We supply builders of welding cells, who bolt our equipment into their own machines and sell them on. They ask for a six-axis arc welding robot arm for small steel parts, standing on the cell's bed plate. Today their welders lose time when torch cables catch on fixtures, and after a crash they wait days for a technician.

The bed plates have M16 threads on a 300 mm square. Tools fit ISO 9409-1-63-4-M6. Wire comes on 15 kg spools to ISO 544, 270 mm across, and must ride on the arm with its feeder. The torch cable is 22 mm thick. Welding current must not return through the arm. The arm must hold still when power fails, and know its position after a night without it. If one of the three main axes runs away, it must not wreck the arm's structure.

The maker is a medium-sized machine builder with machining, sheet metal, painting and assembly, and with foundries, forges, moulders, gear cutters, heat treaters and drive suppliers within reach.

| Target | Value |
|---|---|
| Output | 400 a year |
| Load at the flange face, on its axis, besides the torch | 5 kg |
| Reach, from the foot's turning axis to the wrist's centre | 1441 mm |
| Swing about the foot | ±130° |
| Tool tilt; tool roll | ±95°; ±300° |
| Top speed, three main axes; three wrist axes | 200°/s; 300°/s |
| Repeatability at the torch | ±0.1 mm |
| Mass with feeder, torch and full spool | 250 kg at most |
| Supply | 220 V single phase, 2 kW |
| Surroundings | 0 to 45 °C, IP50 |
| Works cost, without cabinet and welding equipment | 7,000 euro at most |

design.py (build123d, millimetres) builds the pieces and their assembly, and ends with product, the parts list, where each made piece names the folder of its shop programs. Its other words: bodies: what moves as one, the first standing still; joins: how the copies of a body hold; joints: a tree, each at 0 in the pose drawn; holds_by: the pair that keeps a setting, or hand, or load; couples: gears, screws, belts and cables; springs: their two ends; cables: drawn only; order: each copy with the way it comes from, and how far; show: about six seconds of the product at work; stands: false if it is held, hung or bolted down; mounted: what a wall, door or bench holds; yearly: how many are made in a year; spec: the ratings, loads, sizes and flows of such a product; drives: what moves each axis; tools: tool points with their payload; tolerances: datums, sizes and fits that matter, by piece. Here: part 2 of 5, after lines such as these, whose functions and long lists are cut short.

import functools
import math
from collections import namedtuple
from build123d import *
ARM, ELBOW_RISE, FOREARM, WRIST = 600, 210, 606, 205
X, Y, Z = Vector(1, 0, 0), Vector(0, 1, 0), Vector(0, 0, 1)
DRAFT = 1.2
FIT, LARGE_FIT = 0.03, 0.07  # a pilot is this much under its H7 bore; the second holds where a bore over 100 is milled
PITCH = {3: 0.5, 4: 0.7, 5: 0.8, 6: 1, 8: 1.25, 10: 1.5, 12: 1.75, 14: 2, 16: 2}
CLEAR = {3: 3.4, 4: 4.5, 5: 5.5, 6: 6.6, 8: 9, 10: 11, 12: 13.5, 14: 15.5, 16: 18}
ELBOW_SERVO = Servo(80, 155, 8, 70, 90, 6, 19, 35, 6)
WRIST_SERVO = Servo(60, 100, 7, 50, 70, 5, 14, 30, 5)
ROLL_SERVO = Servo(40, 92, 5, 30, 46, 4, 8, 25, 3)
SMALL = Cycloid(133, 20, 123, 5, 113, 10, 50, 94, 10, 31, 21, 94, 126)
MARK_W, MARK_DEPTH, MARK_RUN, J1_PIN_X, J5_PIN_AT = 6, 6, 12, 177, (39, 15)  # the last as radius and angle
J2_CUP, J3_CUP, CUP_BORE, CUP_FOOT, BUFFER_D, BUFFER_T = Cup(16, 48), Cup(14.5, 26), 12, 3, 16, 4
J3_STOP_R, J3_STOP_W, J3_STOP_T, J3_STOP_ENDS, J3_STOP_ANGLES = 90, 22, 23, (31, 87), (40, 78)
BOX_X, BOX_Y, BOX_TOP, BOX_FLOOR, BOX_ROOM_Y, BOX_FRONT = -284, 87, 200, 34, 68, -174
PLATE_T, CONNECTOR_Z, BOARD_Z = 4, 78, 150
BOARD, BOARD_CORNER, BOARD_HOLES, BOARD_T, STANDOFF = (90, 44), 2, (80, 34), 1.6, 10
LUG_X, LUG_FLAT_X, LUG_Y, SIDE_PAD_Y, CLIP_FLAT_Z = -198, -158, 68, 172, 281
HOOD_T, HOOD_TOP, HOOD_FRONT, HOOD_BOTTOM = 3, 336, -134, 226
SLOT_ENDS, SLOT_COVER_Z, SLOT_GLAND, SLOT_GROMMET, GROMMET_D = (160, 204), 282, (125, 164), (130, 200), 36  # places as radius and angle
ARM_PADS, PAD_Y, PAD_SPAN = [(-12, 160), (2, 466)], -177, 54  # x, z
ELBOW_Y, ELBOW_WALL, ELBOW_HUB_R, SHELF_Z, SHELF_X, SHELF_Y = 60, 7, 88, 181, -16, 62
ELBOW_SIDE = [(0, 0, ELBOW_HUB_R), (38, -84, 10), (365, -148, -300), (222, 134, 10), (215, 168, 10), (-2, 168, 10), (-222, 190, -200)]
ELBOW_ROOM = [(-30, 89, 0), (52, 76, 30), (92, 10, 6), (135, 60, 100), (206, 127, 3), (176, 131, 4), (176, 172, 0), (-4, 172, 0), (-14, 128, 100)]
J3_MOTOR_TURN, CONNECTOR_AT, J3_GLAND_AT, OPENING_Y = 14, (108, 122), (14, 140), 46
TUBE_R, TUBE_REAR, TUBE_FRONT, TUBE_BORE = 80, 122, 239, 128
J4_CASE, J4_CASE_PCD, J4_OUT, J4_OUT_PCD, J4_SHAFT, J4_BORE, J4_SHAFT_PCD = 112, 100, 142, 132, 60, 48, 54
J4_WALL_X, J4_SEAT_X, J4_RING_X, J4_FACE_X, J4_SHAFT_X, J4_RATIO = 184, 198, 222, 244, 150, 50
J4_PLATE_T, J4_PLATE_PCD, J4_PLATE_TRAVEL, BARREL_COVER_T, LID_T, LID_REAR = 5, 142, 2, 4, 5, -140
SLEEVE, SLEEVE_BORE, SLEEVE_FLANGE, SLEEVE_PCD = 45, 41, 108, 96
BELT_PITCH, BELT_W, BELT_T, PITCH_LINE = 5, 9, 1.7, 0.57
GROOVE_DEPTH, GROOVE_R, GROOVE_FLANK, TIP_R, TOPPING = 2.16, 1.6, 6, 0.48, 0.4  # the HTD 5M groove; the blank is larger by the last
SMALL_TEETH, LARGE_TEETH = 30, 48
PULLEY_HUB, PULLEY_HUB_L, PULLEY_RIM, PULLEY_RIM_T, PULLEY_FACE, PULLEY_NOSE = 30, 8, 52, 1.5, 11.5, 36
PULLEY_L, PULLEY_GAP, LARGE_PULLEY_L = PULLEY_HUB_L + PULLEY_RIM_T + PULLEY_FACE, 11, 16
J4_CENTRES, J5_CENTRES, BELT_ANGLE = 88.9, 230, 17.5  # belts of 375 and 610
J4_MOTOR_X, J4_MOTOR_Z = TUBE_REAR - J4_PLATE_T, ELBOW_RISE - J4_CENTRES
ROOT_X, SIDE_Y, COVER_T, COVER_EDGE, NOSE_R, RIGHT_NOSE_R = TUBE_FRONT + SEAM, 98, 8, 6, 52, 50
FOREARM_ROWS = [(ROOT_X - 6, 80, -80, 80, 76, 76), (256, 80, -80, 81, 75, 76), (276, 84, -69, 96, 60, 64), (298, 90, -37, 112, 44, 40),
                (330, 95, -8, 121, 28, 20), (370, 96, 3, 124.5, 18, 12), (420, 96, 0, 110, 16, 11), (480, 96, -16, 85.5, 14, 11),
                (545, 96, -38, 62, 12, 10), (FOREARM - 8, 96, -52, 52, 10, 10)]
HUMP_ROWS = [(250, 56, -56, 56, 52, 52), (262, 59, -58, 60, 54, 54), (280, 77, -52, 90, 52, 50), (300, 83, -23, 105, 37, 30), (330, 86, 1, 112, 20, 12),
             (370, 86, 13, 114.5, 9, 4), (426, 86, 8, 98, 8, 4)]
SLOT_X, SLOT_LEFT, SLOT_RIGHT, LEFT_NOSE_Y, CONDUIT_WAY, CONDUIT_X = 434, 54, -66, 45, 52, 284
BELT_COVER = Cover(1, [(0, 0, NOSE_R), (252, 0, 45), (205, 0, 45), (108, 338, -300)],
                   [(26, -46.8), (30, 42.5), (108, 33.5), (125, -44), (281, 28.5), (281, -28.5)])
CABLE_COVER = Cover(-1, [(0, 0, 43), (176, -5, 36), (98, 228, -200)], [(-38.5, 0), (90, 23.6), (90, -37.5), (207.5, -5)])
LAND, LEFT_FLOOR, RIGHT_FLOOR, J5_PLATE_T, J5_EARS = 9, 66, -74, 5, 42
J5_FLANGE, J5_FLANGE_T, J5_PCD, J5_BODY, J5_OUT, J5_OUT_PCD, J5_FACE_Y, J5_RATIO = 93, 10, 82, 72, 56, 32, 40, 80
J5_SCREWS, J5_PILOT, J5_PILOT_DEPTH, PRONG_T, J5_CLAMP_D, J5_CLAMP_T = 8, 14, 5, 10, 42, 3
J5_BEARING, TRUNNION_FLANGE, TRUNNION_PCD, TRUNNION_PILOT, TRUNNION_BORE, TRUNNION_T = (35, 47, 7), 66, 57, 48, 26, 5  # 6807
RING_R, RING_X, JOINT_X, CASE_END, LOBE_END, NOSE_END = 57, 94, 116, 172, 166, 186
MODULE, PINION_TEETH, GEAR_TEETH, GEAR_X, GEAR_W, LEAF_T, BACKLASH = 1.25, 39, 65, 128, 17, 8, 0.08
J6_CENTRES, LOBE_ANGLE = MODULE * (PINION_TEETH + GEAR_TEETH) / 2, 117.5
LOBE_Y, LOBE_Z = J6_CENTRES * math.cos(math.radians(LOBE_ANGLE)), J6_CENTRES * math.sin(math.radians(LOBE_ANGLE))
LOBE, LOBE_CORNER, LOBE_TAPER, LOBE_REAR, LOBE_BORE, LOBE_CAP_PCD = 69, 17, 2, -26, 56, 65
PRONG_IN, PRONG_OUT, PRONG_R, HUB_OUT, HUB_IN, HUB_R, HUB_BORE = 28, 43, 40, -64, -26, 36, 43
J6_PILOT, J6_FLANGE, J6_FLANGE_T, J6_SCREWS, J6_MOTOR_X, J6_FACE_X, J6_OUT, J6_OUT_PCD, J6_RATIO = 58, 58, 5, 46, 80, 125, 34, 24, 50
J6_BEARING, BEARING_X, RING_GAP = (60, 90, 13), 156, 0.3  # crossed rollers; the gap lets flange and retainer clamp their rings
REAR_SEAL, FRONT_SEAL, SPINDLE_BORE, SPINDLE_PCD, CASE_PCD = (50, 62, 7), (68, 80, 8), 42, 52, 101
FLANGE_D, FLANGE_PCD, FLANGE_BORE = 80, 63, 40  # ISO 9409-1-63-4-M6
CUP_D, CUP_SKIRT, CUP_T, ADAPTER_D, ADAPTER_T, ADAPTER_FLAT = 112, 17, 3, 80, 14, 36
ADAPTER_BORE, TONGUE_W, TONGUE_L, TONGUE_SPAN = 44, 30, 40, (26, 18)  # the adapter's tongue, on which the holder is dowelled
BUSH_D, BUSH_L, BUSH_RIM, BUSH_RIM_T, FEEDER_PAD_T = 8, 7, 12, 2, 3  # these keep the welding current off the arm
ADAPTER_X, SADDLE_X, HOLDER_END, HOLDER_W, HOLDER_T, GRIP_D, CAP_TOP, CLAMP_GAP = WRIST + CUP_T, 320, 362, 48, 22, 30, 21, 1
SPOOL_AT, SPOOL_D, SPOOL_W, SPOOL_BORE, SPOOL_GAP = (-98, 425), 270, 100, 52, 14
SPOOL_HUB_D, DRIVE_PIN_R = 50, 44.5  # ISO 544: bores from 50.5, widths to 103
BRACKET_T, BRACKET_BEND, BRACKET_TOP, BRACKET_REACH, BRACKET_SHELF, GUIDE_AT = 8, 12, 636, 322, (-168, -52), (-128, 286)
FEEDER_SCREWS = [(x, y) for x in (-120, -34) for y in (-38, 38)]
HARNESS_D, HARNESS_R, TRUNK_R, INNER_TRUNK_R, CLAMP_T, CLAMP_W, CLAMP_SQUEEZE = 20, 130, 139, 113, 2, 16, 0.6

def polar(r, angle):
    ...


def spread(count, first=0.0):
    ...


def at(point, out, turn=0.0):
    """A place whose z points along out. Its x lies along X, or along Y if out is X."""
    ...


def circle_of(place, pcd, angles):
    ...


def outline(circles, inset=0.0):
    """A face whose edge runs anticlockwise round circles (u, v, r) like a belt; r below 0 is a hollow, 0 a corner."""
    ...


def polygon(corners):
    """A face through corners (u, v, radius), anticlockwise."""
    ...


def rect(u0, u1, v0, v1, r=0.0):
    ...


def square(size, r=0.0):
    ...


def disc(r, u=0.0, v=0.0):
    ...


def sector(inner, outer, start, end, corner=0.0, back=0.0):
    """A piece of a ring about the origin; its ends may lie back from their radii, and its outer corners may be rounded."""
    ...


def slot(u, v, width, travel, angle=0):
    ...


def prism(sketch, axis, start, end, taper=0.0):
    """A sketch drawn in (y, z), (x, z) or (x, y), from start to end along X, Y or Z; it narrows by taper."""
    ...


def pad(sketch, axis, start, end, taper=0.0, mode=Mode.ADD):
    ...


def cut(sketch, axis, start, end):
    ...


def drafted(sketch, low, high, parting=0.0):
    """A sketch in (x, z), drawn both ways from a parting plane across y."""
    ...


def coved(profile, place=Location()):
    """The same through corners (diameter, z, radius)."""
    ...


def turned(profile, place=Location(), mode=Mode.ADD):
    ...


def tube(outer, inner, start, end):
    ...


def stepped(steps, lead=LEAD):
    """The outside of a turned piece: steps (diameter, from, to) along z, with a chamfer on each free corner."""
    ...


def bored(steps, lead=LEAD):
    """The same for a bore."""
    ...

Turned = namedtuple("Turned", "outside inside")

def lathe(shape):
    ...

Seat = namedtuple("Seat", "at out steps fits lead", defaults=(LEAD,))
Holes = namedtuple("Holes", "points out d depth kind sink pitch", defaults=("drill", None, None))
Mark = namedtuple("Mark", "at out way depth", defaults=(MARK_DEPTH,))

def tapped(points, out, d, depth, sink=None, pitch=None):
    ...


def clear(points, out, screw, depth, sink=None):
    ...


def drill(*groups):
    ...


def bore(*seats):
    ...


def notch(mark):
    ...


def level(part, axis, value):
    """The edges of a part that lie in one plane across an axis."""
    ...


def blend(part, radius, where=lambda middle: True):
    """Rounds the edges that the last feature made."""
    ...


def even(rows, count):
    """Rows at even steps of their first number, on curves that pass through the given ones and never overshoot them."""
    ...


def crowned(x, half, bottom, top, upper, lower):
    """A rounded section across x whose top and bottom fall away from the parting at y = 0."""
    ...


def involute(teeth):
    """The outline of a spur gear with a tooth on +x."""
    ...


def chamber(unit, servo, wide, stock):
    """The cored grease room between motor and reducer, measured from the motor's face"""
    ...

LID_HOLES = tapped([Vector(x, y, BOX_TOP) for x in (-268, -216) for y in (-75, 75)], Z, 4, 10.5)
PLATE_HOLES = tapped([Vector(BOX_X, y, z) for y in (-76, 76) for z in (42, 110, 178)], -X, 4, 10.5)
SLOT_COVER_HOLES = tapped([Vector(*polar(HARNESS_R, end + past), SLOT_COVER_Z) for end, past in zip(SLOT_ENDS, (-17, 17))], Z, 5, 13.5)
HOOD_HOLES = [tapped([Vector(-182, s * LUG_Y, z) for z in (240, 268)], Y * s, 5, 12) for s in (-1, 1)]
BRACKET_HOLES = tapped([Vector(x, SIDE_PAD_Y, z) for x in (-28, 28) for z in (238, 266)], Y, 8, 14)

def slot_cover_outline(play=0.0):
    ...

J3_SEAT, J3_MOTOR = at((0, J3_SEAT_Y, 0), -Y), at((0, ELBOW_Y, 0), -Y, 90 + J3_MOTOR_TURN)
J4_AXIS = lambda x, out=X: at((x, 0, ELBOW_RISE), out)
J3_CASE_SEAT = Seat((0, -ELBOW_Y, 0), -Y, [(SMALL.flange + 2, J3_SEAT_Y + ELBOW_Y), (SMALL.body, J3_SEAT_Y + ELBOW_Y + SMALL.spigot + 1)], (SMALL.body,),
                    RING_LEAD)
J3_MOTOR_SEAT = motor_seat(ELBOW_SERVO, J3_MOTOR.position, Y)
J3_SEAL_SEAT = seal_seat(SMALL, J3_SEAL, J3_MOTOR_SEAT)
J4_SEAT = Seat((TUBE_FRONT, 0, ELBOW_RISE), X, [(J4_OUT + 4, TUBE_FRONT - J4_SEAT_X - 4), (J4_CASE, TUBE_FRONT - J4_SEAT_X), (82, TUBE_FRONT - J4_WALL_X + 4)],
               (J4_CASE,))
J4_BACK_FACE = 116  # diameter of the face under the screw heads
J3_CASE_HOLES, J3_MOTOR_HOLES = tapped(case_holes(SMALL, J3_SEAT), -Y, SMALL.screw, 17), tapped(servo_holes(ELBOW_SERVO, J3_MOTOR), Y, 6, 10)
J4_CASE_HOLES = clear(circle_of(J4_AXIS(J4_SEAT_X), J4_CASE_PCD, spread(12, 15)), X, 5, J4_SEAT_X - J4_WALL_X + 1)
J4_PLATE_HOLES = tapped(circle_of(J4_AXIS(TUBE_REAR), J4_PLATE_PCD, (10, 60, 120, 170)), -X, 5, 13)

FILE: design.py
J4_PLATE_DOWELS = Holes(circle_of(J4_AXIS(TUBE_REAR), J4_PLATE_PCD, (35, 145)), -X, 5, 11, "ream")
# a driver reaches J4's four lowest screws through these, which are plugged after
DRIVER_HOLES = tapped([Vector(SHELF_X, p.Y, p.Z) for p in J4_CASE_HOLES.points if p.Z < SHELF_Z], -X, 8, 16)
SHELF_SIDE_HOLE = tapped([Vector(SHELF_X + 12, -SHELF_Y, SHELF_Z - 8)], -Y, 5, 8)
ELBOW_MARKS = Mark(Vector(9 - ELBOW_HUB_R, -ELBOW_Y, 0), -Y, -X), Mark(Vector(TUBE_FRONT, -TUBE_R, ELBOW_RISE), X, -Y)
SHELF_HOLES = tapped([Vector(x, y, SHELF_Z) for x in (42, 100) for y in (-53, 53)], Z, 6, 14)
J3_STOP_MIDDLE, J3_STOP_PAD = sum(J3_STOP_ENDS) / 2, sector(J3_STOP_R - 14, J3_STOP_R + 13, J3_STOP_ENDS[0] - 1, J3_STOP_ENDS[1] + 1, 3)
J3_STOP_HOLES = tapped(circle_of(at((0, -ELBOW_Y, 0), -Y), 2 * J3_STOP_R, J3_STOP_ANGLES), -Y, 10, 20.5)
J3_STOP_DOWEL = Holes(circle_of(at((0, -ELBOW_Y, 0), -Y), 2 * J3_STOP_R, [J3_STOP_MIDDLE]), -Y, 10, 12, "ream")
HARNESS_HOLE = tapped([Vector(CONNECTOR_AT[0], -ELBOW_Y, CONNECTOR_AT[1])], -Y, 32, 13, None, 1.5)
J3_CABLE_HOLE = tapped([Vector(J3_GLAND_AT[0], ELBOW_Y, J3_GLAND_AT[1])], Y, 32, 13, None, 1.5)
J3_GREASE = tapped([Vector(-60, ELBOW_Y - 2, -15)], Y, 10, 27, (16, 2), 1)
J4_PORT = tapped([Vector(166, -TUBE_R, ELBOW_RISE + 8)], -Y, 10, 22, (16, 3), 1)  # an inspection hole into the dry barrel
FRONT_OUT = Vector(*polar(1, -46)).rotate(Axis.X, 90)
FRONT_PORT = tapped([Vector(ELBOW_SIDE[2][0], -8, ELBOW_SIDE[2][1]) + FRONT_OUT * ELBOW_SIDE[2][2]], FRONT_OUT, 10, 16)
ELBOW_OPENING = rect(-3, TUBE_REAR + 4, -OPENING_Y, OPENING_Y, 6)


@functools.cache
def elbow_body(stock=0):
    with BuildPart() as p:
        add(drafted(outline(ELBOW_SIDE), -ELBOW_Y + 2, ELBOW_Y - 2))
        fillet(level(p, "Y", 2 - ELBOW_Y) + level(p, "Y", ELBOW_Y - 2), 8)
        pad(disc(TUBE_R, 0, ELBOW_RISE), "X", TUBE_REAR, TUBE_FRONT + stock)
        blend(p, 8, lambda middle: middle.X > TUBE_REAR + 1)
        if stock:
            pad(disc(TUBE_R, 0, ELBOW_RISE) & rect(-90, 90, SHELF_Z + 0.5, 300), "X", TUBE_REAR, TUBE_REAR - stock)
        add(drafted(rect(SHELF_X, TUBE_REAR + 30, SHELF_Z - 18, SHELF_Z + 2 + stock, 3), -SHELF_Y, SHELF_Y))
        add(drafted(rect(SHELF_X, SHELF_X + 12, SHELF_Z - 28, SHELF_Z - 10, 3), -22, 22))
        right, left = -ELBOW_Y - stock, ELBOW_Y + stock
        pad(disc(ELBOW_HUB_R - 9), "Y", 4 - ELBOW_Y, right, 5)
        pad(J3_STOP_PAD, "Y", 4 - ELBOW_Y, right)
        pad(disc(25, *CONNECTOR_AT), "Y", 4 - ELBOW_Y, right, 5)
        pad(Rot(0, 0, J3_MOTOR_TURN) * square(ELBOW_SERVO.frame + 8, 8), "Y", ELBOW_Y - 4, left, 5)
        pad(disc(21, *J3_GLAND_AT), "Y", ELBOW_Y - 4, left, 5)
    return p.part


@functools.cache
def elbow_room(stock=0):
    """The room of J4's motor and belt"""
    inner = ELBOW_Y - 2 - ELBOW_WALL
    with BuildPart() as p:
        pad(polygon([(x, min(z, SHELF_Z - 20), r) for x, z, r in ELBOW_ROOM]), "Y", -inner, inner)
        cut(disc(J3_STOP_R + 12) & rect(0, 86, 20, 120), "Y", -inner - 1, 18 - inner)
        pad(ELBOW_OPENING, "Z", SHELF_Z - 30, SHELF_Z + 10)
        turned([(0, TUBE_REAR - 4), (TUBE_BORE, TUBE_REAR - 4), (TUBE_BORE, J4_WALL_X - 6), (TUBE_BORE - 8, J4_WALL_X - 2), (76, J4_WALL_X - 2),
                (76, J4_SEAT_X + 7), (J4_OUT - 2, J4_SEAT_X + 7), (J4_OUT - 2, TUBE_FRONT + stock + 1), (0, TUBE_FRONT + stock + 1)], J4_AXIS(0))
    return p.part


def j3_room(stock=0):
    return coved(chamber(SMALL, ELBOW_SERVO, 152, stock), at(J3_MOTOR.position, Y))


def make_elbow_housing():
    with BuildPart() as p:
        add(elbow_body())
        add([elbow_room(), j3_room()], mode=Mode.SUBTRACT)
        cut(rect(-30, TUBE_REAR, -90, 90), "Z", SHELF_Z, SHELF_Z + 10)
        pad(disc(J4_BACK_FACE / 2, 0, ELBOW_RISE), "X", J4_WALL_X - 4, J4_WALL_X, mode=Mode.SUBTRACT)
        bore(J3_CASE_SEAT, J3_MOTOR_SEAT, J3_SEAL_SEAT, J4_SEAT)
        drill(J3_CASE_HOLES, J3_MOTOR_HOLES, J4_CASE_HOLES, J4_PLATE_HOLES, J4_PLATE_DOWELS, SHELF_HOLES, J3_STOP_HOLES, J3_STOP_DOWEL, HARNESS_HOLE,
              J3_CABLE_HOLE, J3_GREASE, J4_PORT, FRONT_PORT, DRIVER_HOLES, SHELF_SIDE_HOLE)
        for mark in ELBOW_MARKS:
            notch(mark)
    return p.part


# ================================================================ forearm
def on_beam(back, up=0.0):
    """x and z of a point that lies back from the pitch axis along the belt line, and up from that line."""
    (ax, az), (bx, bz) = polar(back, 180 - BELT_ANGLE), polar(up, 90 - BELT_ANGLE)
    return FOREARM + ax + bx, az + bz


def beam_point(back, up, y):
    x, z = on_beam(back, up)
    return Vector(x, y, z)


def beam_outline(cover, inset=0.0):
    return outline([(*on_beam(s, t), r) for s, t, r in cover.circles][::-1], inset)


def beam_rect(s0, s1, half, r):
    return polygon([(*on_beam(s, t), r) for s, t in ((s1, -half), (s0, -half), (s0, half), (s1, half))])


J5_SEAT, J5_MOTOR = at((FOREARM, LEFT_FLOOR, 0), Y), at(beam_point(J5_CENTRES, 0, LEFT_FLOOR), Y, BELT_ANGLE + 180)
TRUNNION_SEAT = at((FOREARM, RIGHT_FLOOR, 0), -Y)
ROOT_SEAT = Seat((ROOT_X, 0, 0), -X, [(J4_OUT, J4_FACE_X - ROOT_X)], (J4_OUT,))
J5_CASE_SEAT = Seat((FOREARM, SIDE_Y, 0), Y, [(J5_FLANGE + 2, SIDE_Y - LEFT_FLOOR), (J5_BODY, SIDE_Y - LEFT_NOSE_Y + 1)], (J5_BODY,))
TRUNNION_BORE_SEAT = Seat((FOREARM, RIGHT_FLOOR - 2, 0), -Y, [(TRUNNION_FLANGE + 1, 2), (TRUNNION_PILOT, SLOT_RIGHT - RIGHT_FLOOR + 3)], (TRUNNION_PILOT,))
ROOT_HOLES = tapped(circle_of(at((J4_FACE_X, 0, 0), X), J4_OUT_PCD, spread(12, 15)), -X, 5, 10)
J5_CASE_HOLES = tapped(circle_of(J5_SEAT, J5_PCD, spread(J5_SCREWS, 22.5)), Y, 5, 12)
TRUNNION_HOLES = tapped(circle_of(TRUNNION_SEAT, TRUNNION_PCD, spread(4, 45 - BELT_ANGLE)), -Y, 4, 10)
J5_PLATE_HOLES = tapped([beam_point(J5_CENTRES + s, t, LEFT_FLOOR) for s in (-J5_EARS, J5_EARS) for t in (-11, 11)], Y, 4, 9)
BELT_COVER_HOLES, CABLE_COVER_HOLES = (tapped([beam_point(s, t, c.side * SIDE_Y) for s, t in c.screws], Y * c.side, 3, 8) for c in (BELT_COVER, CABLE_COVER))
ROOT_MARK = Mark(Vector(ROOT_X, -TUBE_R, 0), -X, -Y)
J5_PIN_X, J5_PIN_Z = polar(*J5_PIN_AT)
NOSE_PIN_HOLE = Holes([Vector(FOREARM + J5_PIN_X, -SIDE_Y, J5_PIN_Z)], -Y, 5, SIDE_Y + SLOT_RIGHT + 1, "ream")
LEAD_CLIPS_AT, LEAD_CLIP_ARM = [(150, -24), (172, -4)], 9  # J5's lead and J6's, along the beam
LEAD_CLIP_HOLES = tapped([beam_point(s, t + LEAD_CLIP_ARM, RIGHT_FLOOR - 2) for s, t in LEAD_CLIPS_AT], -Y, 4, 6.5)
J5_PLATE_SEAT = beam_rect(J5_CENTRES - 52, J5_CENTRES + 52, 33, 24)


@functools.cache
def forearm_skin():
    return Solid.make_loft([crowned(*row) for row in even(FOREARM_ROWS, 30)])


def fork_slot():
    return prism(rect(SLOT_X, FOREARM + 120, SLOT_RIGHT, SLOT_LEFT, 48), "Z", -80, 130)


def nose(r, y0, y1):
    """A barrel round the pitch axis; it narrows outward."""
    return prism(disc(r + 1.2, FOREARM), "Y", y0, y1, DRAFT)


@functools.cache
def forearm_body(stock=0):
    with BuildPart() as p:
        add(forearm_skin())
        add(fork_slot(), mode=Mode.SUBTRACT)
        blend(p, 7, lambda middle: middle.X < FOREARM - 9)
        cut(square(200), "X", ROOT_X - stock, ROOT_X - 10)
        pad(beam_outline(BELT_COVER, -0.6), "Y", 78, SIDE_Y + stock, DRAFT)
        pad(beam_outline(CABLE_COVER, -0.6), "Y", -84, -SIDE_Y - stock, DRAFT)
        with BuildPart(mode=Mode.PRIVATE) as right:
            add(nose(RIGHT_NOSE_R, SLOT_RIGHT, 1.5 - SIDE_Y))
            fillet(level(right, "Y", 1.5 - SIDE_Y), 4)
        with BuildPart(mode=Mode.PRIVATE) as left:
            add(nose(NOSE_R, LEFT_NOSE_Y, SIDE_Y - 3))
            fillet(level(left, "Y", LEFT_NOSE_Y), 4)
        add([right.part, left.part])
    return p.part


@functools.cache
def forearm_room(stock=0):
    """The conduit's way, the hump's hollow with the motor's room, and the pockets of both beams"""
    side = SIDE_Y + stock + 1
    with BuildPart() as p:
        add(Solid.make_loft([crowned(*row) for row in even(HUMP_ROWS, 14)]))
        cut(beam_rect(150, J5_CENTRES + 72, 46, 30), "Y", LEFT_FLOOR - 12, 100)
        pad(disc(CONDUIT_WAY / 2 + 6), "X", CONDUIT_X, SLOT_X, mode=Mode.SUBTRACT)
        pad(disc(55), "X", ROOT_X - stock - 1, 254)
        turned([(0, 270), (CONDUIT_WAY, 270), (CONDUIT_WAY, 340), (CONDUIT_WAY - 8, 400), (CONDUIT_WAY - 8, SLOT_X + 14), (0, SLOT_X + 14)], at((0, 0, 0), X))
        pad(beam_rect(J5_CENTRES - 33, J5_CENTRES + 34, 33, 10), "Y", -54, LEFT_FLOOR + 4)
        pad(beam_outline(BELT_COVER, LAND), "Y", LEFT_FLOOR + 2, side)
        pad(beam_outline(CABLE_COVER, LAND), "Y", RIGHT_FLOOR - 2, -side)
    return p.part


def make_forearm():
    with BuildPart() as p:
        add(forearm_body())
        add(forearm_room(), mode=Mode.SUBTRACT)
        cut(J5_PLATE_SEAT, "Y", LEFT_FLOOR, LEFT_FLOOR + 3)
        bore(ROOT_SEAT, J5_CASE_SEAT, TRUNNION_BORE_SEAT)
        drill(ROOT_HOLES, J5_CASE_HOLES, TRUNNION_HOLES, J5_PLATE_HOLES, BELT_COVER_HOLES, CABLE_COVER_HOLES, NOSE_PIN_HOLE, LEAD_CLIP_HOLES)
        notch(ROOT_MARK)
    return p.part


# ================================================================ wrist housing
J6_AXIS = lambda x, out=X: at((x, 0, 0), out)
LOBE_AXIS = lambda x, out=X: at((x, LOBE_Y, LOBE_Z), out)
PRONG_SEAT = Seat((0, PRONG_OUT, 0), Y, [(J5_OUT + 1, PRONG_OUT - J5_FACE_Y)], ())
HUB_SEAT = Seat((0, HUB_OUT, 0), -Y, [(J5_BEARING[1], J5_BEARING[2] + 3), (HUB_BORE, HUB_IN - HUB_OUT + 1)], (J5_BEARING[1],))  # the outer ring floats
# the clamp plate's face and the bore that centres the wrist on J5's output, which is bored in line with the hub's
PRONG_SPOT = Seat((0, J5_FACE_Y - PRONG_T - J5_CLAMP_T, 0), -Y, [(J5_CLAMP_D + 0.5, J5_CLAMP_T), (J5_PILOT, J5_CLAMP_T + PRONG_T + 1)], (J5_PILOT,))
REAR_SEAL_SEAT = Seat((JOINT_X, 0, 0), X, [(REAR_SEAL[1], REAR_SEAL[2]), (54, JOINT_X - RING_X + 1)], (REAR_SEAL[1],))
J6_CASE_SEAT = Seat((JOINT_X, LOBE_Y, LOBE_Z), X, [(J6_PILOT, 10)], (J6_PILOT,))
J5_OUT_HOLES = clear(circle_of(at((0, J5_FACE_Y, 0), Y), J5_OUT_PCD, spread(J5_SCREWS)), Y, 6, J5_FACE_Y - PRONG_IN + 1)
J6_CASE_HOLES = tapped(circle_of(LOBE_AXIS(JOINT_X), J6_SCREWS * math.sqrt(2), spread(4, 45)), X, 4, 9)
CASE_ANGLES = [LOBE_ANGLE + a for a in (62, 121, 180, 239, 298)]
GEAR_CASE_HOLES = tapped(circle_of(J6_AXIS(JOINT_X), CASE_PCD, CASE_ANGLES), X, 4, 10)
CASE_DOWELS = Holes(circle_of(J6_AXIS(JOINT_X), CASE_PCD, [LOBE_ANGLE + 80, LOBE_ANGLE + 272]), X, 4, 7, "ream")
HUB_PIN_HOLE = Holes([Vector(J5_PIN_X, HUB_OUT + 6, J5_PIN_Z)], -Y, 5, 8, "ream")
LOBE_FACE = rect(LOBE_Y - 45, LOBE_Y + 45, LOBE_Z - 30.5, LOBE_Z + 45)
LOBE_CAP_HOLES = tapped(circle_of(LOBE_AXIS(LOBE_REAR), LOBE_CAP_PCD, spread(4, 45)), -X, 3, 8)
LEAD_WAY_X, HUB_CLIP_AT, HUB_CLIP_WALL = -21, (-35.3, 22), 4  # J6's lead is clamped on the rear wall of its way, just under the plug
HUB_CLIP_HOLE = clear([Vector(LEAD_WAY_X - 12, HUB_CLIP_AT[0] - LEAD_CLIP_ARM, HUB_CLIP_AT[1])], -X, 4, 13, (8, 12 - HUB_CLIP_WALL))


def wrist_outline():
    """The ring and the motor's lobe, seen along the flange's axis."""
    reach = LOBE / 2 - LOBE_CORNER
    top = [(LOBE_Y + s * reach, LOBE_Z + reach, LOBE_CORNER) for s in (1, -1)]
    return outline([(0, 0, RING_R), (34, 82, -26), *top, (LOBE_Y - reach, LOBE_Z - reach - 8, LOBE_CORNER)])


@functools.cache
def wrist_body(stock=0):
    with BuildPart() as prong:
        pad(outline([(0, 0, PRONG_R), (RING_X + 6, -41, 0), (RING_X + 6, 41, 0)]), "Y", PRONG_IN - 8, RING_R)
        plan = polygon([(-50, PRONG_IN - 0.5, 0), (RING_X - 2, PRONG_IN - 0.5, 0), (RING_X + 8, PRONG_IN - 6, 0), (RING_X + 8, RING_R + 1, 0),
                        (RING_X - 6, RING_R + 1, 20), (56, PRONG_OUT - 0.5, 20), (-50, PRONG_OUT - 0.5, 0)])
        add(prism(plan, "Z", 0, 50, DRAFT).fuse(prism(plan, "Z", 0, -50, DRAFT)), mode=Mode.INTERSECT)
        pad(disc(RING_R - 0.6), "X", RING_X + 10, -50, 0.01, Mode.INTERSECT)
    with BuildPart() as lobe:
        pad(Pos(LOBE_Y, LOBE_Z) * square(LOBE - 0.2, LOBE_CORNER), "X", JOINT_X - 1, LOBE_REAR - stock, LOBE_TAPER)
    with BuildPart() as p:
        pad(wrist_outline(), "X", JOINT_X, RING_X, DRAFT)
        fillet(level(p, "X", RING_X), 6)
        if stock:
            pad(wrist_outline(), "X", JOINT_X, JOINT_X + stock, DRAFT)
        add([prong.part, lobe.part])
        pad(disc(PRONG_R - 8), "Y", PRONG_OUT - 3, PRONG_OUT + stock)
        pad(outline([(0, 0, HUB_R), (62, LOBE_Z - 16, 0), (-20, LOBE_Z - 16, 0)]), "Y", HUB_IN, HUB_OUT + 6)
        pad(disc(HUB_R - 5), "Y", HUB_OUT + 7, HUB_OUT - stock)
    return p.part


@functools.cache
def wrist_room(stock=0):
    """The motor's room, and the cable's way into it from the hollow hub"""
    with BuildPart() as p:
        mouth = JOINT_X + stock + 1
        turned([(0, J6_MOTOR_X - 12), (LOBE_BORE - 8, J6_MOTOR_X - 12), (LOBE_BORE, J6_MOTOR_X - 4), (LOBE_BORE, JOINT_X - 10), (J6_PILOT - 5, JOINT_X - 9),
                (J6_PILOT - 5, mouth), (0, mouth)], LOBE_AXIS(0))
        pad(Pos(LOBE_Y, LOBE_Z) * square(ROLL_SERVO.frame + 7, 12), "X", LOBE_REAR - stock - 1, J6_MOTOR_X)
        pad(rect(LEAD_WAY_X, 9, -50.5, -30.5, 1.5), "Z", 2, LOBE_Z - 10)
    return p.part


def make_wrist_housing():
    with BuildPart() as p:
        add(wrist_body())
        add(wrist_room(), mode=Mode.SUBTRACT)
        cut(LOBE_FACE, "X", LOBE_REAR, LOBE_REAR - 14)
        bore(PRONG_SEAT, HUB_SEAT, PRONG_SPOT, REAR_SEAL_SEAT, J6_CASE_SEAT)
        drill(J5_OUT_HOLES, J6_CASE_HOLES, GEAR_CASE_HOLES, CASE_DOWELS, LOBE_CAP_HOLES, HUB_PIN_HOLE, HUB_CLIP_HOLE)
    return p.part


# ================================================================ sheet pieces
# A flat blank: its outline, the faces cut out of it, and the holes that are drilled afterwards.
Blank = namedtuple("Blank", "thick edge windows holes", defaults=((),))


def screw_windows(holes, place, extra=0.0):
    """Clearance holes, in the plane of place, for the screws that go into holes."""
    local = [(place.inverse() * Pos(p)).position for p in holes.points]
    return [disc((CLEAR[holes.d] + extra) / 2, p.X, p.Y) for p in local]


def flat(blank):
    with BuildPart() as p:
        extrude(blank.edge, blank.thick, dir=Z)
        extrude(list(blank.windows), blank.thick, dir=Z, mode=Mode.SUBTRACT)
        drill(*blank.holes)
    return p.part


def through_taps(points, thick, d, pitch=None):
    return tapped([Vector(u, v, thick) for u, v in points], Z, d, thick + 2 * (pitch or PITCH[d]), None, pitch)


CONNECTOR_PLATE_AT, BOX_LID_AT = at((BOX_X, 0, 0), -X), at((0, 0, BOX_TOP), Z)

CONNECTOR_SCREWS = [(u, -CONNECTOR_Z + v) for u in (-65, 65) for v in (-16, 16)]  # heavy-duty housing, size 24B
STANDOFFS = [(u * BOARD_HOLES[0] / 2, -BOARD_Z + v * BOARD_HOLES[1] / 2) for u in (-1, 1) for v in (-1, 1)]
BATTERY_X, BATTERY_EARS, CELL_D, CELL_L, CELL_DROP = -226, 34, 14.3, 50.3, 10
CONNECTOR_PLATE = Blank(PLATE_T, rect(-83, 83, -190, -30, 6),
                        screw_windows(PLATE_HOLES, CONNECTOR_PLATE_AT) + [rect(-56, 56, -CONNECTOR_Z - 18, -CONNECTOR_Z + 18, 3)],
                        (through_taps(CONNECTOR_SCREWS, PLATE_T, 4), Holes([Vector(u, v, PLATE_T) for u, v in STANDOFFS], Z, 4.2, PLATE_T + 1, "ream")))
BOX_LID = Blank(PLATE_T, rect(BOX_X + 1, BOX_FRONT - 2, -82, 82, 5),
                screw_windows(LID_HOLES, BOX_LID_AT) + [disc(CLEAR[3] / 2, BATTERY_X, y) for y in (-BATTERY_EARS, BATTERY_EARS)])

SLOT_COVER_AT, SLOT_COVER_T = at((0, 0, SLOT_COVER_Z), Z), 4
SLOT_COVER = Blank(SLOT_COVER_T, slot_cover_outline(), screw_windows(SLOT_COVER_HOLES, SLOT_COVER_AT) + [disc(GROMMET_D / 2, *polar(*SLOT_GROMMET))],
                   (through_taps([polar(*SLOT_GLAND)], SLOT_COVER_T, 32, 1.5),))

J4_PLATE_AT, J4_MOTOR = J4_AXIS(J4_MOTOR_X), at((J4_MOTOR_X, 0, J4_MOTOR_Z), X, 180)
SLEEVE_SCREWS = [polar(SLEEVE_PCD / 2, a) for a in (20, 90, 160)]
SERVO_SCREWS = [polar(WRIST_SERVO.pcd / 2, a) for a in spread(4, 45)]
PLATE_WING, PLATE_PINS = (73, -23.5, 4), [(p.Y, p.Z - ELBOW_RISE) for p in J4_PLATE_DOWELS.points]
J4_PLATE_SIDE = [(32, -J4_CENTRES - 25, 8), (44, -31.5, -4), PLATE_WING]
# it slides on the barrel's dowels to tension the belt
J4_PLATE = Blank(J4_PLATE_T, outline([(0, 0, TUBE_R), *((-u, v, r) for u, v, r in J4_PLATE_SIDE[::-1]), *J4_PLATE_SIDE]),
                 [disc(39.5), disc(WRIST_SERVO.pilot / 2 + 0.15, 0, -J4_CENTRES), *(disc(2.5, *p) for p in SLEEVE_SCREWS),
                  *(slot(p.Y, p.Z - ELBOW_RISE, CLEAR[5], J4_PLATE_TRAVEL, 90) for p in J4_PLATE_HOLES.points),
                  *(slot(*p, J4_PLATE_DOWELS.d + 0.3, J4_PLATE_TRAVEL, 90) for p in PLATE_PINS)],
                 (through_taps([(u, v - J4_CENTRES) for u, v in SERVO_SCREWS], J4_PLATE_T, 5),))
# it stays on those dowels, and holds the cable sleeve on the axis
BARREL_COVER_X = J4_MOTOR_X - BARREL_COVER_T
BARREL_COVER_AT = J4_AXIS(BARREL_COVER_X)
BARREL_COVER = Blank(BARREL_COVER_T, outline([(0, 0, TUBE_R), (-PLATE_WING[0], *PLATE_WING[1:]), PLATE_WING]),
                     screw_windows(J4_PLATE_HOLES, BARREL_COVER_AT) + [disc(SLEEVE / 2 + 0.1)],
                     (through_taps(SLEEVE_SCREWS, BARREL_COVER_T, 4),
                      Holes([Vector(*p, BARREL_COVER_T) for p in PLATE_PINS], Z, J4_PLATE_DOWELS.d + 0.1, BARREL_COVER_T + 1)))
J5_PLATE = Blank(J5_PLATE_T, rect(-50.5, 50.5, -31.5, 31.5, 23),
                 [disc(WRIST_SERVO.pilot / 2 + 0.15)] + [slot(s, t, CLEAR[4], 3) for s in (-J5_EARS, J5_EARS) for t in (-11, 11)],
                 (through_taps(SERVO_SCREWS, J5_PLATE_T, 5),))
SHELF_AT, LID_SOCKETS = at((0, 0, SHELF_Z), Z), [(40, y) for y in (24, -24)]
BUSH_WINDOWS = [disc(BUSH_D / 2 + 0.15, *p) for p in FEEDER_SCREWS]
FEEDER_PLATE = Blank(LID_T, rect(LID_REAR, BARREL_COVER_X - 0.5, -60, 60, 6), screw_windows(SHELF_HOLES, SHELF_AT) + BUSH_WINDOWS,
                     (through_taps(LID_SOCKETS, LID_T, 16, 1.5),))
FEEDER_PAD = Blank(FEEDER_PAD_T, rect(LID_REAR + 2, -14, -54, 54, 6), BUSH_WINDOWS)
CAP_SIDE_HOLES = tapped([Vector(x, HOLDER_W / 2, 11) for x in (336, 346)], Y, 4, 9.5)
SENSOR_ARM_AT = at((0, HOLDER_W / 2, 0), Y)
SENSOR_ARM = Blank(BRACKET_T, outline([(341, -11, 12), (428, -112, 11), (470, -120, 12), (434, -94, -5)]), [disc(4.5, 470, -120)],
                   (clear([Vector(p.X, -p.Z, BRACKET_T) for p in CAP_SIDE_HOLES.points], Z, 4, BRACKET_T + 1),))


def make_connector_plate():
    return flat(CONNECTOR_PLATE)


def make_box_lid():
    return flat(BOX_LID)


def make_slot_cover():
    return flat(SLOT_COVER)


def make_j4_motor_plate():
    return flat(J4_PLATE)


def make_barrel_cover():
    return flat(BARREL_COVER)


def make_j5_motor_plate():
    return flat(J5_PLATE)


def make_feeder_plate():
    return flat(FEEDER_PLATE)


def make_feeder_pad():
    """The feeder stands at welding voltage; this pad and a bush round each screw keep it from the arm."""
    return flat(FEEDER_PAD)


def make_sensor_arm():
    return flat(SENSOR_ARM)


def bent(points, thick, radius):
    """The section of a bent strip: points along its middle, with one inner radius at each corner."""
    way = [(Vector(b) - Vector(a)).normalized() for a, b in zip(points, points[1:])]
    sides = []
    for side in (-1, 1):
        corners = []
        for k, point in enumerate(points):
            before, after = way[max(k - 1, 0)], way[min(k, len(way) - 1)]
            normal = Z.cross(before + after).normalized()
            spot, turn = Vector(point) + normal * (side * thick / 2 / normal.dot(Z.cross(after))), before.cross(after).Z
            corners.append((spot.X, spot.Y, 0 if abs(turn) < 1e-6 else radius + thick * (turn * side < 0)))
        sides.append(corners)
    return polygon(sides[0] + sides[1][::-1])


HOOD_X, HOOD_SIDE, HOOD_RELIEF = LUG_X - HOOD_T, -162, 3


def make_cable_hood():
    middle, side = HOOD_X - HOOD_T / 2, LUG_Y + HOOD_T / 2
    narrow = LUG_Y - HOOD_T - HOOD_RELIEF
    with BuildPart() as p:
        pad(bent([(HOOD_SIDE, -side), (middle, -side), (middle, side), (HOOD_SIDE, side)], HOOD_T, HOOD_T), "Z", HOOD_BOTTOM,
            HOOD_TOP - 2 * HOOD_T - HOOD_RELIEF)
        pad(bent([(middle, HOOD_BOTTOM), (middle, HOOD_TOP - HOOD_T / 2), (HOOD_FRONT, HOOD_TOP - HOOD_T / 2)], HOOD_T, HOOD_T), "Y", -narrow, narrow)
        for point in HOOD_HOLES[0].points:
            cut(disc(CLEAR[5] / 2 + 0.25, point.X, point.Z), "Y", -side - 2, side + 2)
    return p.part


CLAMP_PATH = [(u * x, z) for u, legs in ((-1, 1), (1, -1))
              for x, z in [(PAD_SPAN / 2 + 8, CLAMP_T / 2), (HARNESS_D / 2 + CLAMP_T / 2 + 1, CLAMP_T / 2),
                           (HARNESS_D / 2 + CLAMP_T / 2 + 1, HARNESS_D - CLAMP_SQUEEZE + CLAMP_T / 2)][::legs]]


def make_harness_clamp():
    with BuildPart() as p:
        pad(bent(CLAMP_PATH, CLAMP_T, CLAMP_T), "Y", -CLAMP_W / 2, CLAMP_W / 2)
        with GridLocations(PAD_SPAN, 0, 2, 1):
            Hole(CLEAR[5] / 2, 2 * CLAMP_T)
    return p.part


BRACKET_SIDE = [(-50, 226, 6), (44, 226, 6), (36, 440, 60), (BRACKET_SHELF[1], 612, 0), (BRACKET_SHELF[1], BRACKET_TOP, 0), (BRACKET_SHELF[0], BRACKET_TOP, 0),
                (BRACKET_SHELF[0], 380, 60)]
SPOOL_AXIS = at((SPOOL_AT[0], SIDE_PAD_Y + BRACKET_T, SPOOL_AT[1]), Y)
GUIDE_HOLE = tapped([Vector(*GUIDE_AT, BRACKET_TOP)], Z, 20, BRACKET_T + 3, None, 1.5)


def make_spool_bracket():
    y, z = SIDE_PAD_Y + BRACKET_T / 2, BRACKET_TOP - BRACKET_T / 2
    with BuildPart() as p:
        pad(bent([(y, 220), (y, z), (BRACKET_REACH, z)], BRACKET_T, BRACKET_BEND), "X", -200, 60)
        pad(polygon(BRACKET_SIDE), "Y", SIDE_PAD_Y - 1, BRACKET_REACH + 1, mode=Mode.INTERSECT)
        for point in BRACKET_HOLES.points:
            cut(disc(CLEAR[8] / 2, point.X, point.Z), "Y", SIDE_PAD_Y - 1, y + BRACKET_T)
        cut(disc(CLEAR[12] / 2, *SPOOL_AT), "Y", SIDE_PAD_Y - 1, y + BRACKET_T)
        drill(GUIDE_HOLE)
    return p.part


# ================================================================ turned pieces, each about its own z
def plain(shape, *holes, mark=None):
    with BuildPart() as p:
        lathe(shape)
        drill(*holes)
        if mark:
            notch(mark)
    return p.part


def on_circle(z, pcd, angles):
    return circle_of(Pos(0, 0, z), pcd, angles)


def pulley_diameter(teeth):
    return round(teeth * BELT_PITCH / math.pi - 2 * PITCH_LINE, 2)


def htd_outline(teeth):
    """A pulley's outline with a groove on +x: a round root, flared flanks and rounded tips."""
    outer, along, across = pulley_diameter(teeth) / 2, Vector(*polar(1, GROOVE_FLANK)), Vector(*polar(1, GROOVE_FLANK + 90))
    root = Vector(outer - GROOVE_DEPTH + GROOVE_R, 0)
    beside = root + across * (GROOVE_R + TIP_R)
    tip = beside + along * (math.sqrt((outer - TIP_R) ** 2 - beside.dot(across) ** 2) - beside.dot(along))
    half = [root + across * GROOVE_R, tip - across * TIP_R, tip + (tip.normalized() - across).normalized() * TIP_R, tip.normalized() * outer]
    edges = []
    for a in spread(teeth):
        up, down, following = ([Vector(p.X, side * p.Y).rotate(Axis.Z, turn) for p in half] for side, turn in ((1, a), (-1, a), (-1, a + 360 / teeth)))
        edges += [Edge.make_three_point_arc(*down[:0:-1]), Edge.make_line(down[1], down[0]),
                  Edge.make_three_point_arc(down[0], Vector(*polar(outer - GROOVE_DEPTH, a)), up[0]), Edge.make_line(*up[:2]),
                  Edge.make_three_point_arc(*up[1:]), Edge.make_three_point_arc(up[3], Vector(*polar(outer, a + 180 / teeth)), following[3])]
    return Face(Wire(edges))


def belt_grooves(teeth, start, end):
    cut(disc(pulley_diameter(teeth) / 2 + 1) - htd_outline(teeth), "Z", start, end)


PULLEY_FACE_Z, KEY_TOP = PULLEY_HUB_L + PULLEY_RIM_T, WRIST_SERVO.shaft / 2 + 2.3  # DIN 6885 keyway
MOTOR_PULLEY = Turned(stepped([(PULLEY_HUB, 0, PULLEY_HUB_L), (PULLEY_RIM, PULLEY_HUB_L, PULLEY_FACE_Z),
                               (pulley_diameter(SMALL_TEETH) + TOPPING, PULLEY_FACE_Z, PULLEY_L),
                               (PULLEY_NOSE + 0.08, PULLEY_L, PULLEY_L + PULLEY_RIM_T)], 0.3),
                      bored([(WRIST_SERVO.shaft, 0, PULLEY_L + PULLEY_RIM_T)]))
PULLEY_RING = Turned(*([(d - lead, 0), (d, 0.3), (d, PULLEY_RIM_T)] for d, lead in ((PULLEY_RIM, 0.6), (PULLEY_NOSE, -0.6))))
SET_SCREW_HOLE = tapped([Vector(PULLEY_HUB / 2, 0, PULLEY_HUB_L / 2)], X, 4, 8)
LARGE_PULLEY = Turned(stepped([(pulley_diameter(LARGE_TEETH) + TOPPING, 0, LARGE_PULLEY_L + 2)], 0.3),
                      bored([(J4_BORE, 0, LARGE_PULLEY_L), (J4_SHAFT, LARGE_PULLEY_L, LARGE_PULLEY_L + 2)]))
LARGE_PULLEY_HOLES = clear(on_circle(0, J4_SHAFT_PCD, spread(4, 45)), -Z, 3, LARGE_PULLEY_L + 1)
SLEEVE_T, SLEEVE_L, SLEEVE_FLAT = 5, J4_FACE_X + 3 - BARREL_COVER_X, SLEEVE / 2 + 0.5
CABLE_SLEEVE = Turned(stepped([(SLEEVE_FLANGE, -SLEEVE_T, 0), (SLEEVE, 0, SLEEVE_L)]),
                      [(SLEEVE_BORE + 5, -SLEEVE_T), (SLEEVE_BORE, 2.5 - SLEEVE_T), (SLEEVE_BORE, SLEEVE_L - 1), (SLEEVE_BORE + 2, SLEEVE_L)])
SLEEVE_HOLES = Holes([Vector(u, v, -SLEEVE_T) for u, v in SLEEVE_SCREWS], -Z, 6.5, SLEEVE_T + 1)
TRUNNION_SHOULDER = RIGHT_FLOOR - (HUB_OUT + 2)
TRUNNION = Turned(stepped([(J5_BEARING[0] + 0.01, TRUNNION_SHOULDER - J5_BEARING[2], TRUNNION_SHOULDER), (39, TRUNNION_SHOULDER, RIGHT_FLOOR - SLOT_RIGHT),
                           (TRUNNION_PILOT - FIT, RIGHT_FLOOR - SLOT_RIGHT, 0), (TRUNNION_FLANGE, 0, TRUNNION_T)]),
                  bored([(TRUNNION_BORE, TRUNNION_SHOULDER - J5_BEARING[2], TRUNNION_T)], 2))
TRUNNION_SCREWS = clear(on_circle(TRUNNION_T, TRUNNION_PCD, spread(4, 45 - BELT_ANGLE)), Z, 4, TRUNNION_T + 1)
# The clamp plate centres the wrist on J5's output, and spreads the 116 kN of eight M6 over the casting at 120 MPa: the joint holds over 200 N m,
# twice what the brake does.
J5_CLAMP = Turned(stepped([(J5_CLAMP_D, -J5_CLAMP_T, 0), (J5_PILOT - 0.01, 0, PRONG_T + J5_PILOT_DEPTH - 1)]), None)
J5_CLAMP_HOLES = clear(on_circle(-J5_CLAMP_T, J5_OUT_PCD, spread(J5_SCREWS)), -Z, 6, J5_CLAMP_T + 1)
Spring = namedtuple("Spring", "wire outer active_coils free_length fitted_length")

# the J6 pieces carry the wrist's x as their z
GEAR_END, BEARING_END = GEAR_X + GEAR_W, BEARING_X + J6_BEARING[2]
PINION_PILOT, PINION_SCREWS, SPINDLE_PILOT, SPINDLE_REAR, SPINDLE_END = 12, 6, 45, JOINT_X - 10, BEARING_END - RING_GAP
PINION = Turned(stepped([(J6_OUT, J6_FACE_X, GEAR_X), (MODULE * (PINION_TEETH + 2), GEAR_X, GEAR_END)], 0.3), bored([(PINION_PILOT, J6_FACE_X, GEAR_END)]))
PINION_HOLES = clear(on_circle(GEAR_END, J6_OUT_PCD, spread(PINION_SCREWS)), Z, 4, GEAR_END - J6_FACE_X + 1, (8, 7))
# The mesh has 0.16 of backlash, which takes the teeth's run-out. A loose leaf beside the gear takes up the play: three springs of 95 N, each between
# a pin in the gear and the end of a pocket in the leaf, press it on the pinion's other flanks with 8.9 N m. The leaf goes into mesh first; the gear
# is then turned against the springs, and pushed home
LEAF_END, LEAF_PLAY, TRACK_D = GEAR_X + LEAF_T, 0.1, REAR_SEAL[0] - FIT
PINION_SET, LEAF_SET = (math.degrees(2 * play / (MODULE * teeth)) for play, teeth in ((BACKLASH, PINION_TEETH), (2 * BACKLASH, GEAR_TEETH)))
LEAF_SPRING, LEAF_SPRING_R, LEAF_POCKET, LEAF_PIN = Spring(1.2, 6, 5, 13.5, 11), 31, (8.5, 18, 6.4), (4, 12)
LEAF = Turned(stepped([(MODULE * (GEAR_TEETH + 2), GEAR_X, LEAF_END - LEAF_PLAY)], 0.3), bored([(REAR_SEAL[0], GEAR_X, LEAF_END - LEAF_PLAY)]))
LEAF_POCKETS = [Rot(0, 0, a) * Pos(LEAF_SPRING_R, 0) * rect(-LEAF_POCKET[0] / 2, LEAF_POCKET[0] / 2, -LEAF_POCKET[1] / 2, LEAF_POCKET[1] / 2, 1.6)
                for a in spread(3)]
LEAF_FLOOR = LEAF_END - LEAF_PLAY - LEAF_POCKET[2]
LEAF_SPRINGS = [Rot(0, 0, a + LEAF_SET) * at((LEAF_SPRING_R, LEAF_POCKET[1] / 2 - LEAF_SPRING.fitted_length, LEAF_FLOOR + LEAF_SPRING.outer / 2), Y)
                for a in spread(3)]
LEAF_PIN_HOLES = Holes([Vector(*tuple((p * Pos(0, 0, -LEAF_PIN[0] / 2)).position)[:2], LEAF_END) for p in LEAF_SPRINGS],
                       -Z, LEAF_PIN[0], LEAF_PIN[1] / 2, "ream")
CIRCLIP, CIRCLIP_GROOVE = (47, 57, 2), 2.15  # DIN 471 for a shaft of 50: the groove's diameter, the ring's outside and its thickness; the groove's width
SPINDLE = Turned(stepped([(TRACK_D, SPINDLE_REAR, LEAF_END), (MODULE * (GEAR_TEETH + 2), LEAF_END, GEAR_END), (67, GEAR_END, BEARING_X),
                          (J6_BEARING[0] + 0.01, BEARING_X, SPINDLE_END)]),
                 bored([(SPINDLE_BORE, SPINDLE_REAR, SPINDLE_END - 3), (SPINDLE_PILOT, SPINDLE_END - 3, SPINDLE_END)]))
SPINDLE_HOLES = tapped(on_circle(SPINDLE_END, SPINDLE_PCD, spread(6)), Z, 4, 11)
FLANGE = Turned(stepped([(SPINDLE_PILOT - FIT, BEARING_END - 2.5, BEARING_END), (FRONT_SEAL[0], BEARING_END, NOSE_END + 1), (FLANGE_D, NOSE_END + 1, WRIST)]),
                bored([(FLANGE_BORE, BEARING_END - 2.5, WRIST)]))
FLANGE_SCREWS = clear(on_circle(WRIST, SPINDLE_PCD, spread(6)), Z, 4, WRIST - BEARING_END + 1, (8, 10))
TOOL_HOLES, TOOL_PIN = tapped(on_circle(WRIST, FLANGE_PCD, spread(4, 45)), Z, 6, 12), Holes(on_circle(WRIST, FLANGE_PCD, [90]), Z, 6, 7, "ream")
FLANGE_MARK, RETAINER_MARK = Mark(Vector(FLANGE_D / 2 + 1, 0, WRIST), Z, X, WRIST - NOSE_END - 1), Mark(Vector(FLANGE_D / 2 + 6, 0, NOSE_END), Z, X, 3)
RETAINER = Turned(stepped([(J6_BEARING[1] - FIT, BEARING_END, CASE_END + RING_GAP), (2 * RING_R, CASE_END + RING_GAP, NOSE_END)]),
                  bored([(82, BEARING_END, CASE_END + 2), (72, CASE_END + 2, NOSE_END - FRONT_SEAL[2]), (FRONT_SEAL[1], NOSE_END - FRONT_SEAL[2], NOSE_END)]))
RETAINER_ANGLES = spread(6, LOBE_ANGLE + 30)
RETAINER_SCREWS = clear(on_circle(NOSE_END, CASE_PCD, RETAINER_ANGLES), Z, 4, NOSE_END - CASE_END + 1, (8, 5))
CUP = Turned(stepped([(CUP_D, WRIST - CUP_SKIRT, ADAPTER_X), (ADAPTER_BORE - 0.1, ADAPTER_X, ADAPTER_X + 2)]),
             bored([(FLANGE_D + 0.1, WRIST - CUP_SKIRT, WRIST), (FLANGE_BORE, WRIST, ADAPTER_X + 2)], 0.3))
CUP_HOLES = [Holes(on_circle(ADAPTER_X, FLANGE_PCD, angles), Z, d, CUP_T + 1) for angles, d in ((spread(4, 45), BUSH_D + 0.2), ([90], 6.2))]
ADAPTER_END, TONGUE_END, TONGUE_X = ADAPTER_X + ADAPTER_T, ADAPTER_X + TONGUE_L, ADAPTER_X + TONGUE_L / 2
ADAPTER = Turned(stepped([(ADAPTER_D, ADAPTER_X, TONGUE_END)]), bored([(ADAPTER_BORE, ADAPTER_X, TONGUE_END)]))
TONGUE = rect(-TONGUE_W / 2, TONGUE_W / 2, -ADAPTER_D / 2 - 1, -ADAPTER_BORE / 2, 1)
ADAPTER_SCREWS = Holes(on_circle(ADAPTER_END, FLANGE_PCD, spread(4, 45)), Z, BUSH_D + 0.2, ADAPTER_T + 1, sink=(BUSH_RIM + 0.5, 9))
ADAPTER_PIN = Holes(on_circle(ADAPTER_X, FLANGE_PCD, [90]), -Z, 6.1, 8)
TONGUE_DOWELS = Holes([Vector(0, -ADAPTER_FLAT, TONGUE_X + k * TONGUE_SPAN[0] / 2) for k in (-1, 1)], -Y, 5, 9, "ream")
TONGUE_HOLES = tapped([p + X * (k * TONGUE_SPAN[1] / 2) for p in TONGUE_DOWELS.points for k in (-1, 1)], -Y, 5, 10.5)

# The spool's hub turns on the spindle, and the knob clamps the spool to the hub: no drag reaches the knob's thread. The brake lies inside:
# a lock nut sets the spring, which presses the hub on the felt through a washer keyed to the spindle. Its 75 N put 10 N on the wire.
# A spacer inside the spring lets the hub lift by no more than 0.5 when the turret swings.
GUARD_T, GUARD_BORE, FELT_D, FELT_Z, FELT_T, JOURNAL_D, HUB_FLOOR, HUB_END = 2, 50, 72, 6, 2, 25, 82, 108
STEM_D, STEM_FLAT, STEM_END, KEYED_T, KNOB_Z, KNOB_THREAD, KNOB_PITCH, KNOB_REACH = 12, 4.5, 122, 3, SPOOL_GAP + SPOOL_W, 36, 2, 22
BRAKE_SPRING, BRAKE_SPACER, SPRING_Z = Spring(2, 20, 4, 31, 18.5), (15, 12.2, 0, 18), HUB_FLOOR + KEYED_T
SPRING_END = SPRING_Z + BRAKE_SPRING.fitted_length
SPOOL_SPINDLE = Turned(stepped([(GUARD_BORE - 0.2, 0, GUARD_T), (FELT_D, GUARD_T, FELT_Z), (JOURNAL_D - 0.2, FELT_Z, HUB_FLOOR - 2),
                                (STEM_D, HUB_FLOOR - 2, STEM_END)]), None)
SPINDLE_TAP, STEM_THREAD_L = tapped([Vector(0, 0, 0)], -Z, 12, 26), 26
SPOOL_HUB = Turned(stepped([(2 * DRIVE_PIN_R + 18, FELT_Z + FELT_T, SPOOL_GAP), (SPOOL_HUB_D, SPOOL_GAP, HUB_END)], 1.5),
                   bored([(JOURNAL_D, FELT_Z + FELT_T, HUB_FLOOR), (KNOB_THREAD - KNOB_PITCH, HUB_FLOOR, HUB_END)]))
HUB_THREAD = tapped([Vector(0, 0, HUB_END)], Z, KNOB_THREAD, 20, None, KNOB_PITCH)
DRIVE_PIN_HOLE = Holes([Vector(DRIVE_PIN_R, 0, SPOOL_GAP)], Z, 7.92, SPOOL_GAP - FELT_Z, "ream")
KNOB_RIM_T, KNOB_H, KNOB_BORE, KNOB_THREAD_L = 6, 22, 26, KNOB_REACH - 2 * KNOB_PITCH
SPOOL_KNOB = Turned(stepped([(KNOB_THREAD, -KNOB_REACH, 0), (76, 0, KNOB_RIM_T), (56, KNOB_RIM_T, KNOB_H)], 1), bored([(KNOB_BORE, -KNOB_REACH, KNOB_H)]))
KNOB_FLUTES, FLUTE_D = [polar(31, a) for a in spread(6)], 12
KEYED_WASHER = Blank(KEYED_T, disc(16), [(disc(STEM_D / 2 + 0.15) & rect(-STEM_D, STEM_FLAT + 0.15, -STEM_D, STEM_D)).face()])


def make_motor_pulley():
    with BuildPart() as p:
        lathe(MOTOR_PULLEY)
        belt_grooves(SMALL_TEETH, PULLEY_FACE_Z, PULLEY_L)
        cut(rect(0, KEY_TOP, -WRIST_SERVO.key / 2, WRIST_SERVO.key / 2), "Z", 0, PULLEY_L + PULLEY_RIM_T)
        drill(SET_SCREW_HOLE)
    return p.part


def make_pulley_ring():
    return plain(PULLEY_RING)


def make_large_pulley():
    with BuildPart() as p:
        lathe(LARGE_PULLEY)
        belt_grooves(LARGE_TEETH, 0, LARGE_PULLEY_L - 2)
        drill(LARGE_PULLEY_HOLES)
    return p.part


def make_cable_sleeve():
    with BuildPart() as p:
        lathe(CABLE_SLEEVE)
        cut(rect(-60, 60, -60, -SLEEVE_FLAT), "Z", -SLEEVE_T, 0)
        drill(SLEEVE_HOLES)
    return p.part


def make_trunnion():
    return plain(TRUNNION, TRUNNION_SCREWS)


def make_j5_clamp_plate():
    return plain(J5_CLAMP, J5_CLAMP_HOLES)


def stop_cup(cup):
    return Turned([(cup.d, 0), (cup.d, cup.length - 0.3), (cup.d - 0.6, cup.length)],
                  [(CLEAR[6], 0), (CLEAR[6], CUP_FOOT), (CUP_BORE, CUP_FOOT), (CUP_BORE, cup.length)])


def make_j2_stop_cup():
    return plain(stop_cup(J2_CUP))


def make_j3_stop_cup():
    return plain(stop_cup(J3_CUP))


def make_j6_pinion():
    with BuildPart() as p:
        lathe(PINION)
        cut(disc(50) - involute(PINION_TEETH), "Z", GEAR_X, GEAR_END)
        drill(PINION_HOLES)
    return p.part


def make_j6_gear():
    with BuildPart() as p:
        lathe(SPINDLE)
        cut(disc(50) - involute(GEAR_TEETH), "Z", LEAF_END, GEAR_END)
        turned(tube(TRACK_D + 1, CIRCLIP[0], GEAR_X - CIRCLIP_GROOVE, GEAR_X), mode=Mode.SUBTRACT)
        drill(SPINDLE_HOLES, LEAF_PIN_HOLES)
    return p.part


def make_gear_leaf():
    with BuildPart() as p:
        lathe(LEAF)
        cut(disc(50) - involute(GEAR_TEETH), "Z", GEAR_X, LEAF_END)
        for pocket in LEAF_POCKETS:
            cut(pocket, "Z", LEAF_FLOOR, LEAF_END)
    return p.part


def make_tool_flange():
    return plain(FLANGE, FLANGE_SCREWS, TOOL_HOLES, TOOL_PIN, mark=FLANGE_MARK)


def make_bearing_retainer():
    return plain(RETAINER, RETAINER_SCREWS, mark=RETAINER_MARK)


def make_insulating_cup():
    """With a bush round each screw and a ceramic dowel, it parts the torch's holder from the flange: no stray arc finds the bearings."""
    return plain(CUP, *CUP_HOLES)


def make_torch_adapter():
    with BuildPart() as p:
        lathe(ADAPTER)
        cut(disc(ADAPTER_D) - TONGUE, "Z", ADAPTER_END, TONGUE_END)
        cut(rect(-30, 30, -50, -ADAPTER_FLAT), "Z", ADAPTER_X, TONGUE_END)
        drill(ADAPTER_SCREWS, ADAPTER_PIN, TONGUE_HOLES, TONGUE_DOWELS)
    return p.part


def make_spool_spindle():
    with BuildPart() as p:
        lathe(SPOOL_SPINDLE)
        cut(rect(STEM_FLAT, STEM_D, -STEM_D, STEM_D), "Z", HUB_FLOOR - 2, STEM_END)
        drill(SPINDLE_TAP)
    return p.part


def make_spool_hub():
    with BuildPart() as p:
        lathe(SPOOL_HUB)
        cut(disc(KNOB_THREAD / 2), "Z", HUB_END, HUB_END - HUB_THREAD.depth)
        drill(DRIVE_PIN_HOLE)
    return p.part


def make_spool_knob():
    with BuildPart() as p:
        lathe(SPOOL_KNOB)
        for flute in KNOB_FLUTES:
            cut(disc(FLUTE_D / 2, *flute), "Z", KNOB_RIM_T, KNOB_H)
    return p.part


def make_keyed_washer():
    return flat(KEYED_WASHER)


def coil(spring):
    with BuildPart() as p:
        turned(tube(spring.outer, spring.outer - 2 * spring.wire, 0, spring.fitted_length))
    return p.part


def make_brake_spring():
    return coil(BRAKE_SPRING)


def make_mesh_spring():
    return coil(LEAF_SPRING)


# ================================================================ milled pieces
COVER_RELIEF, COVER_SINK = 4.5, (6, 4.5)


def cover_at(cover):
    return at((FOREARM, cover.side * SIDE_Y, 0), Y * cover.side, 180 + cover.side * BELT_ANGLE)


def cover_outline(cover, inset=0.0):
    return outline([(s, cover.side * t, r) for s, t, r in cover.circles][::cover.side], inset)


def cover_screws(cover):
    return clear([Vector(s, cover.side * t, COVER_T) for s, t in cover.screws], Z, 3, COVER_T, COVER_SINK)
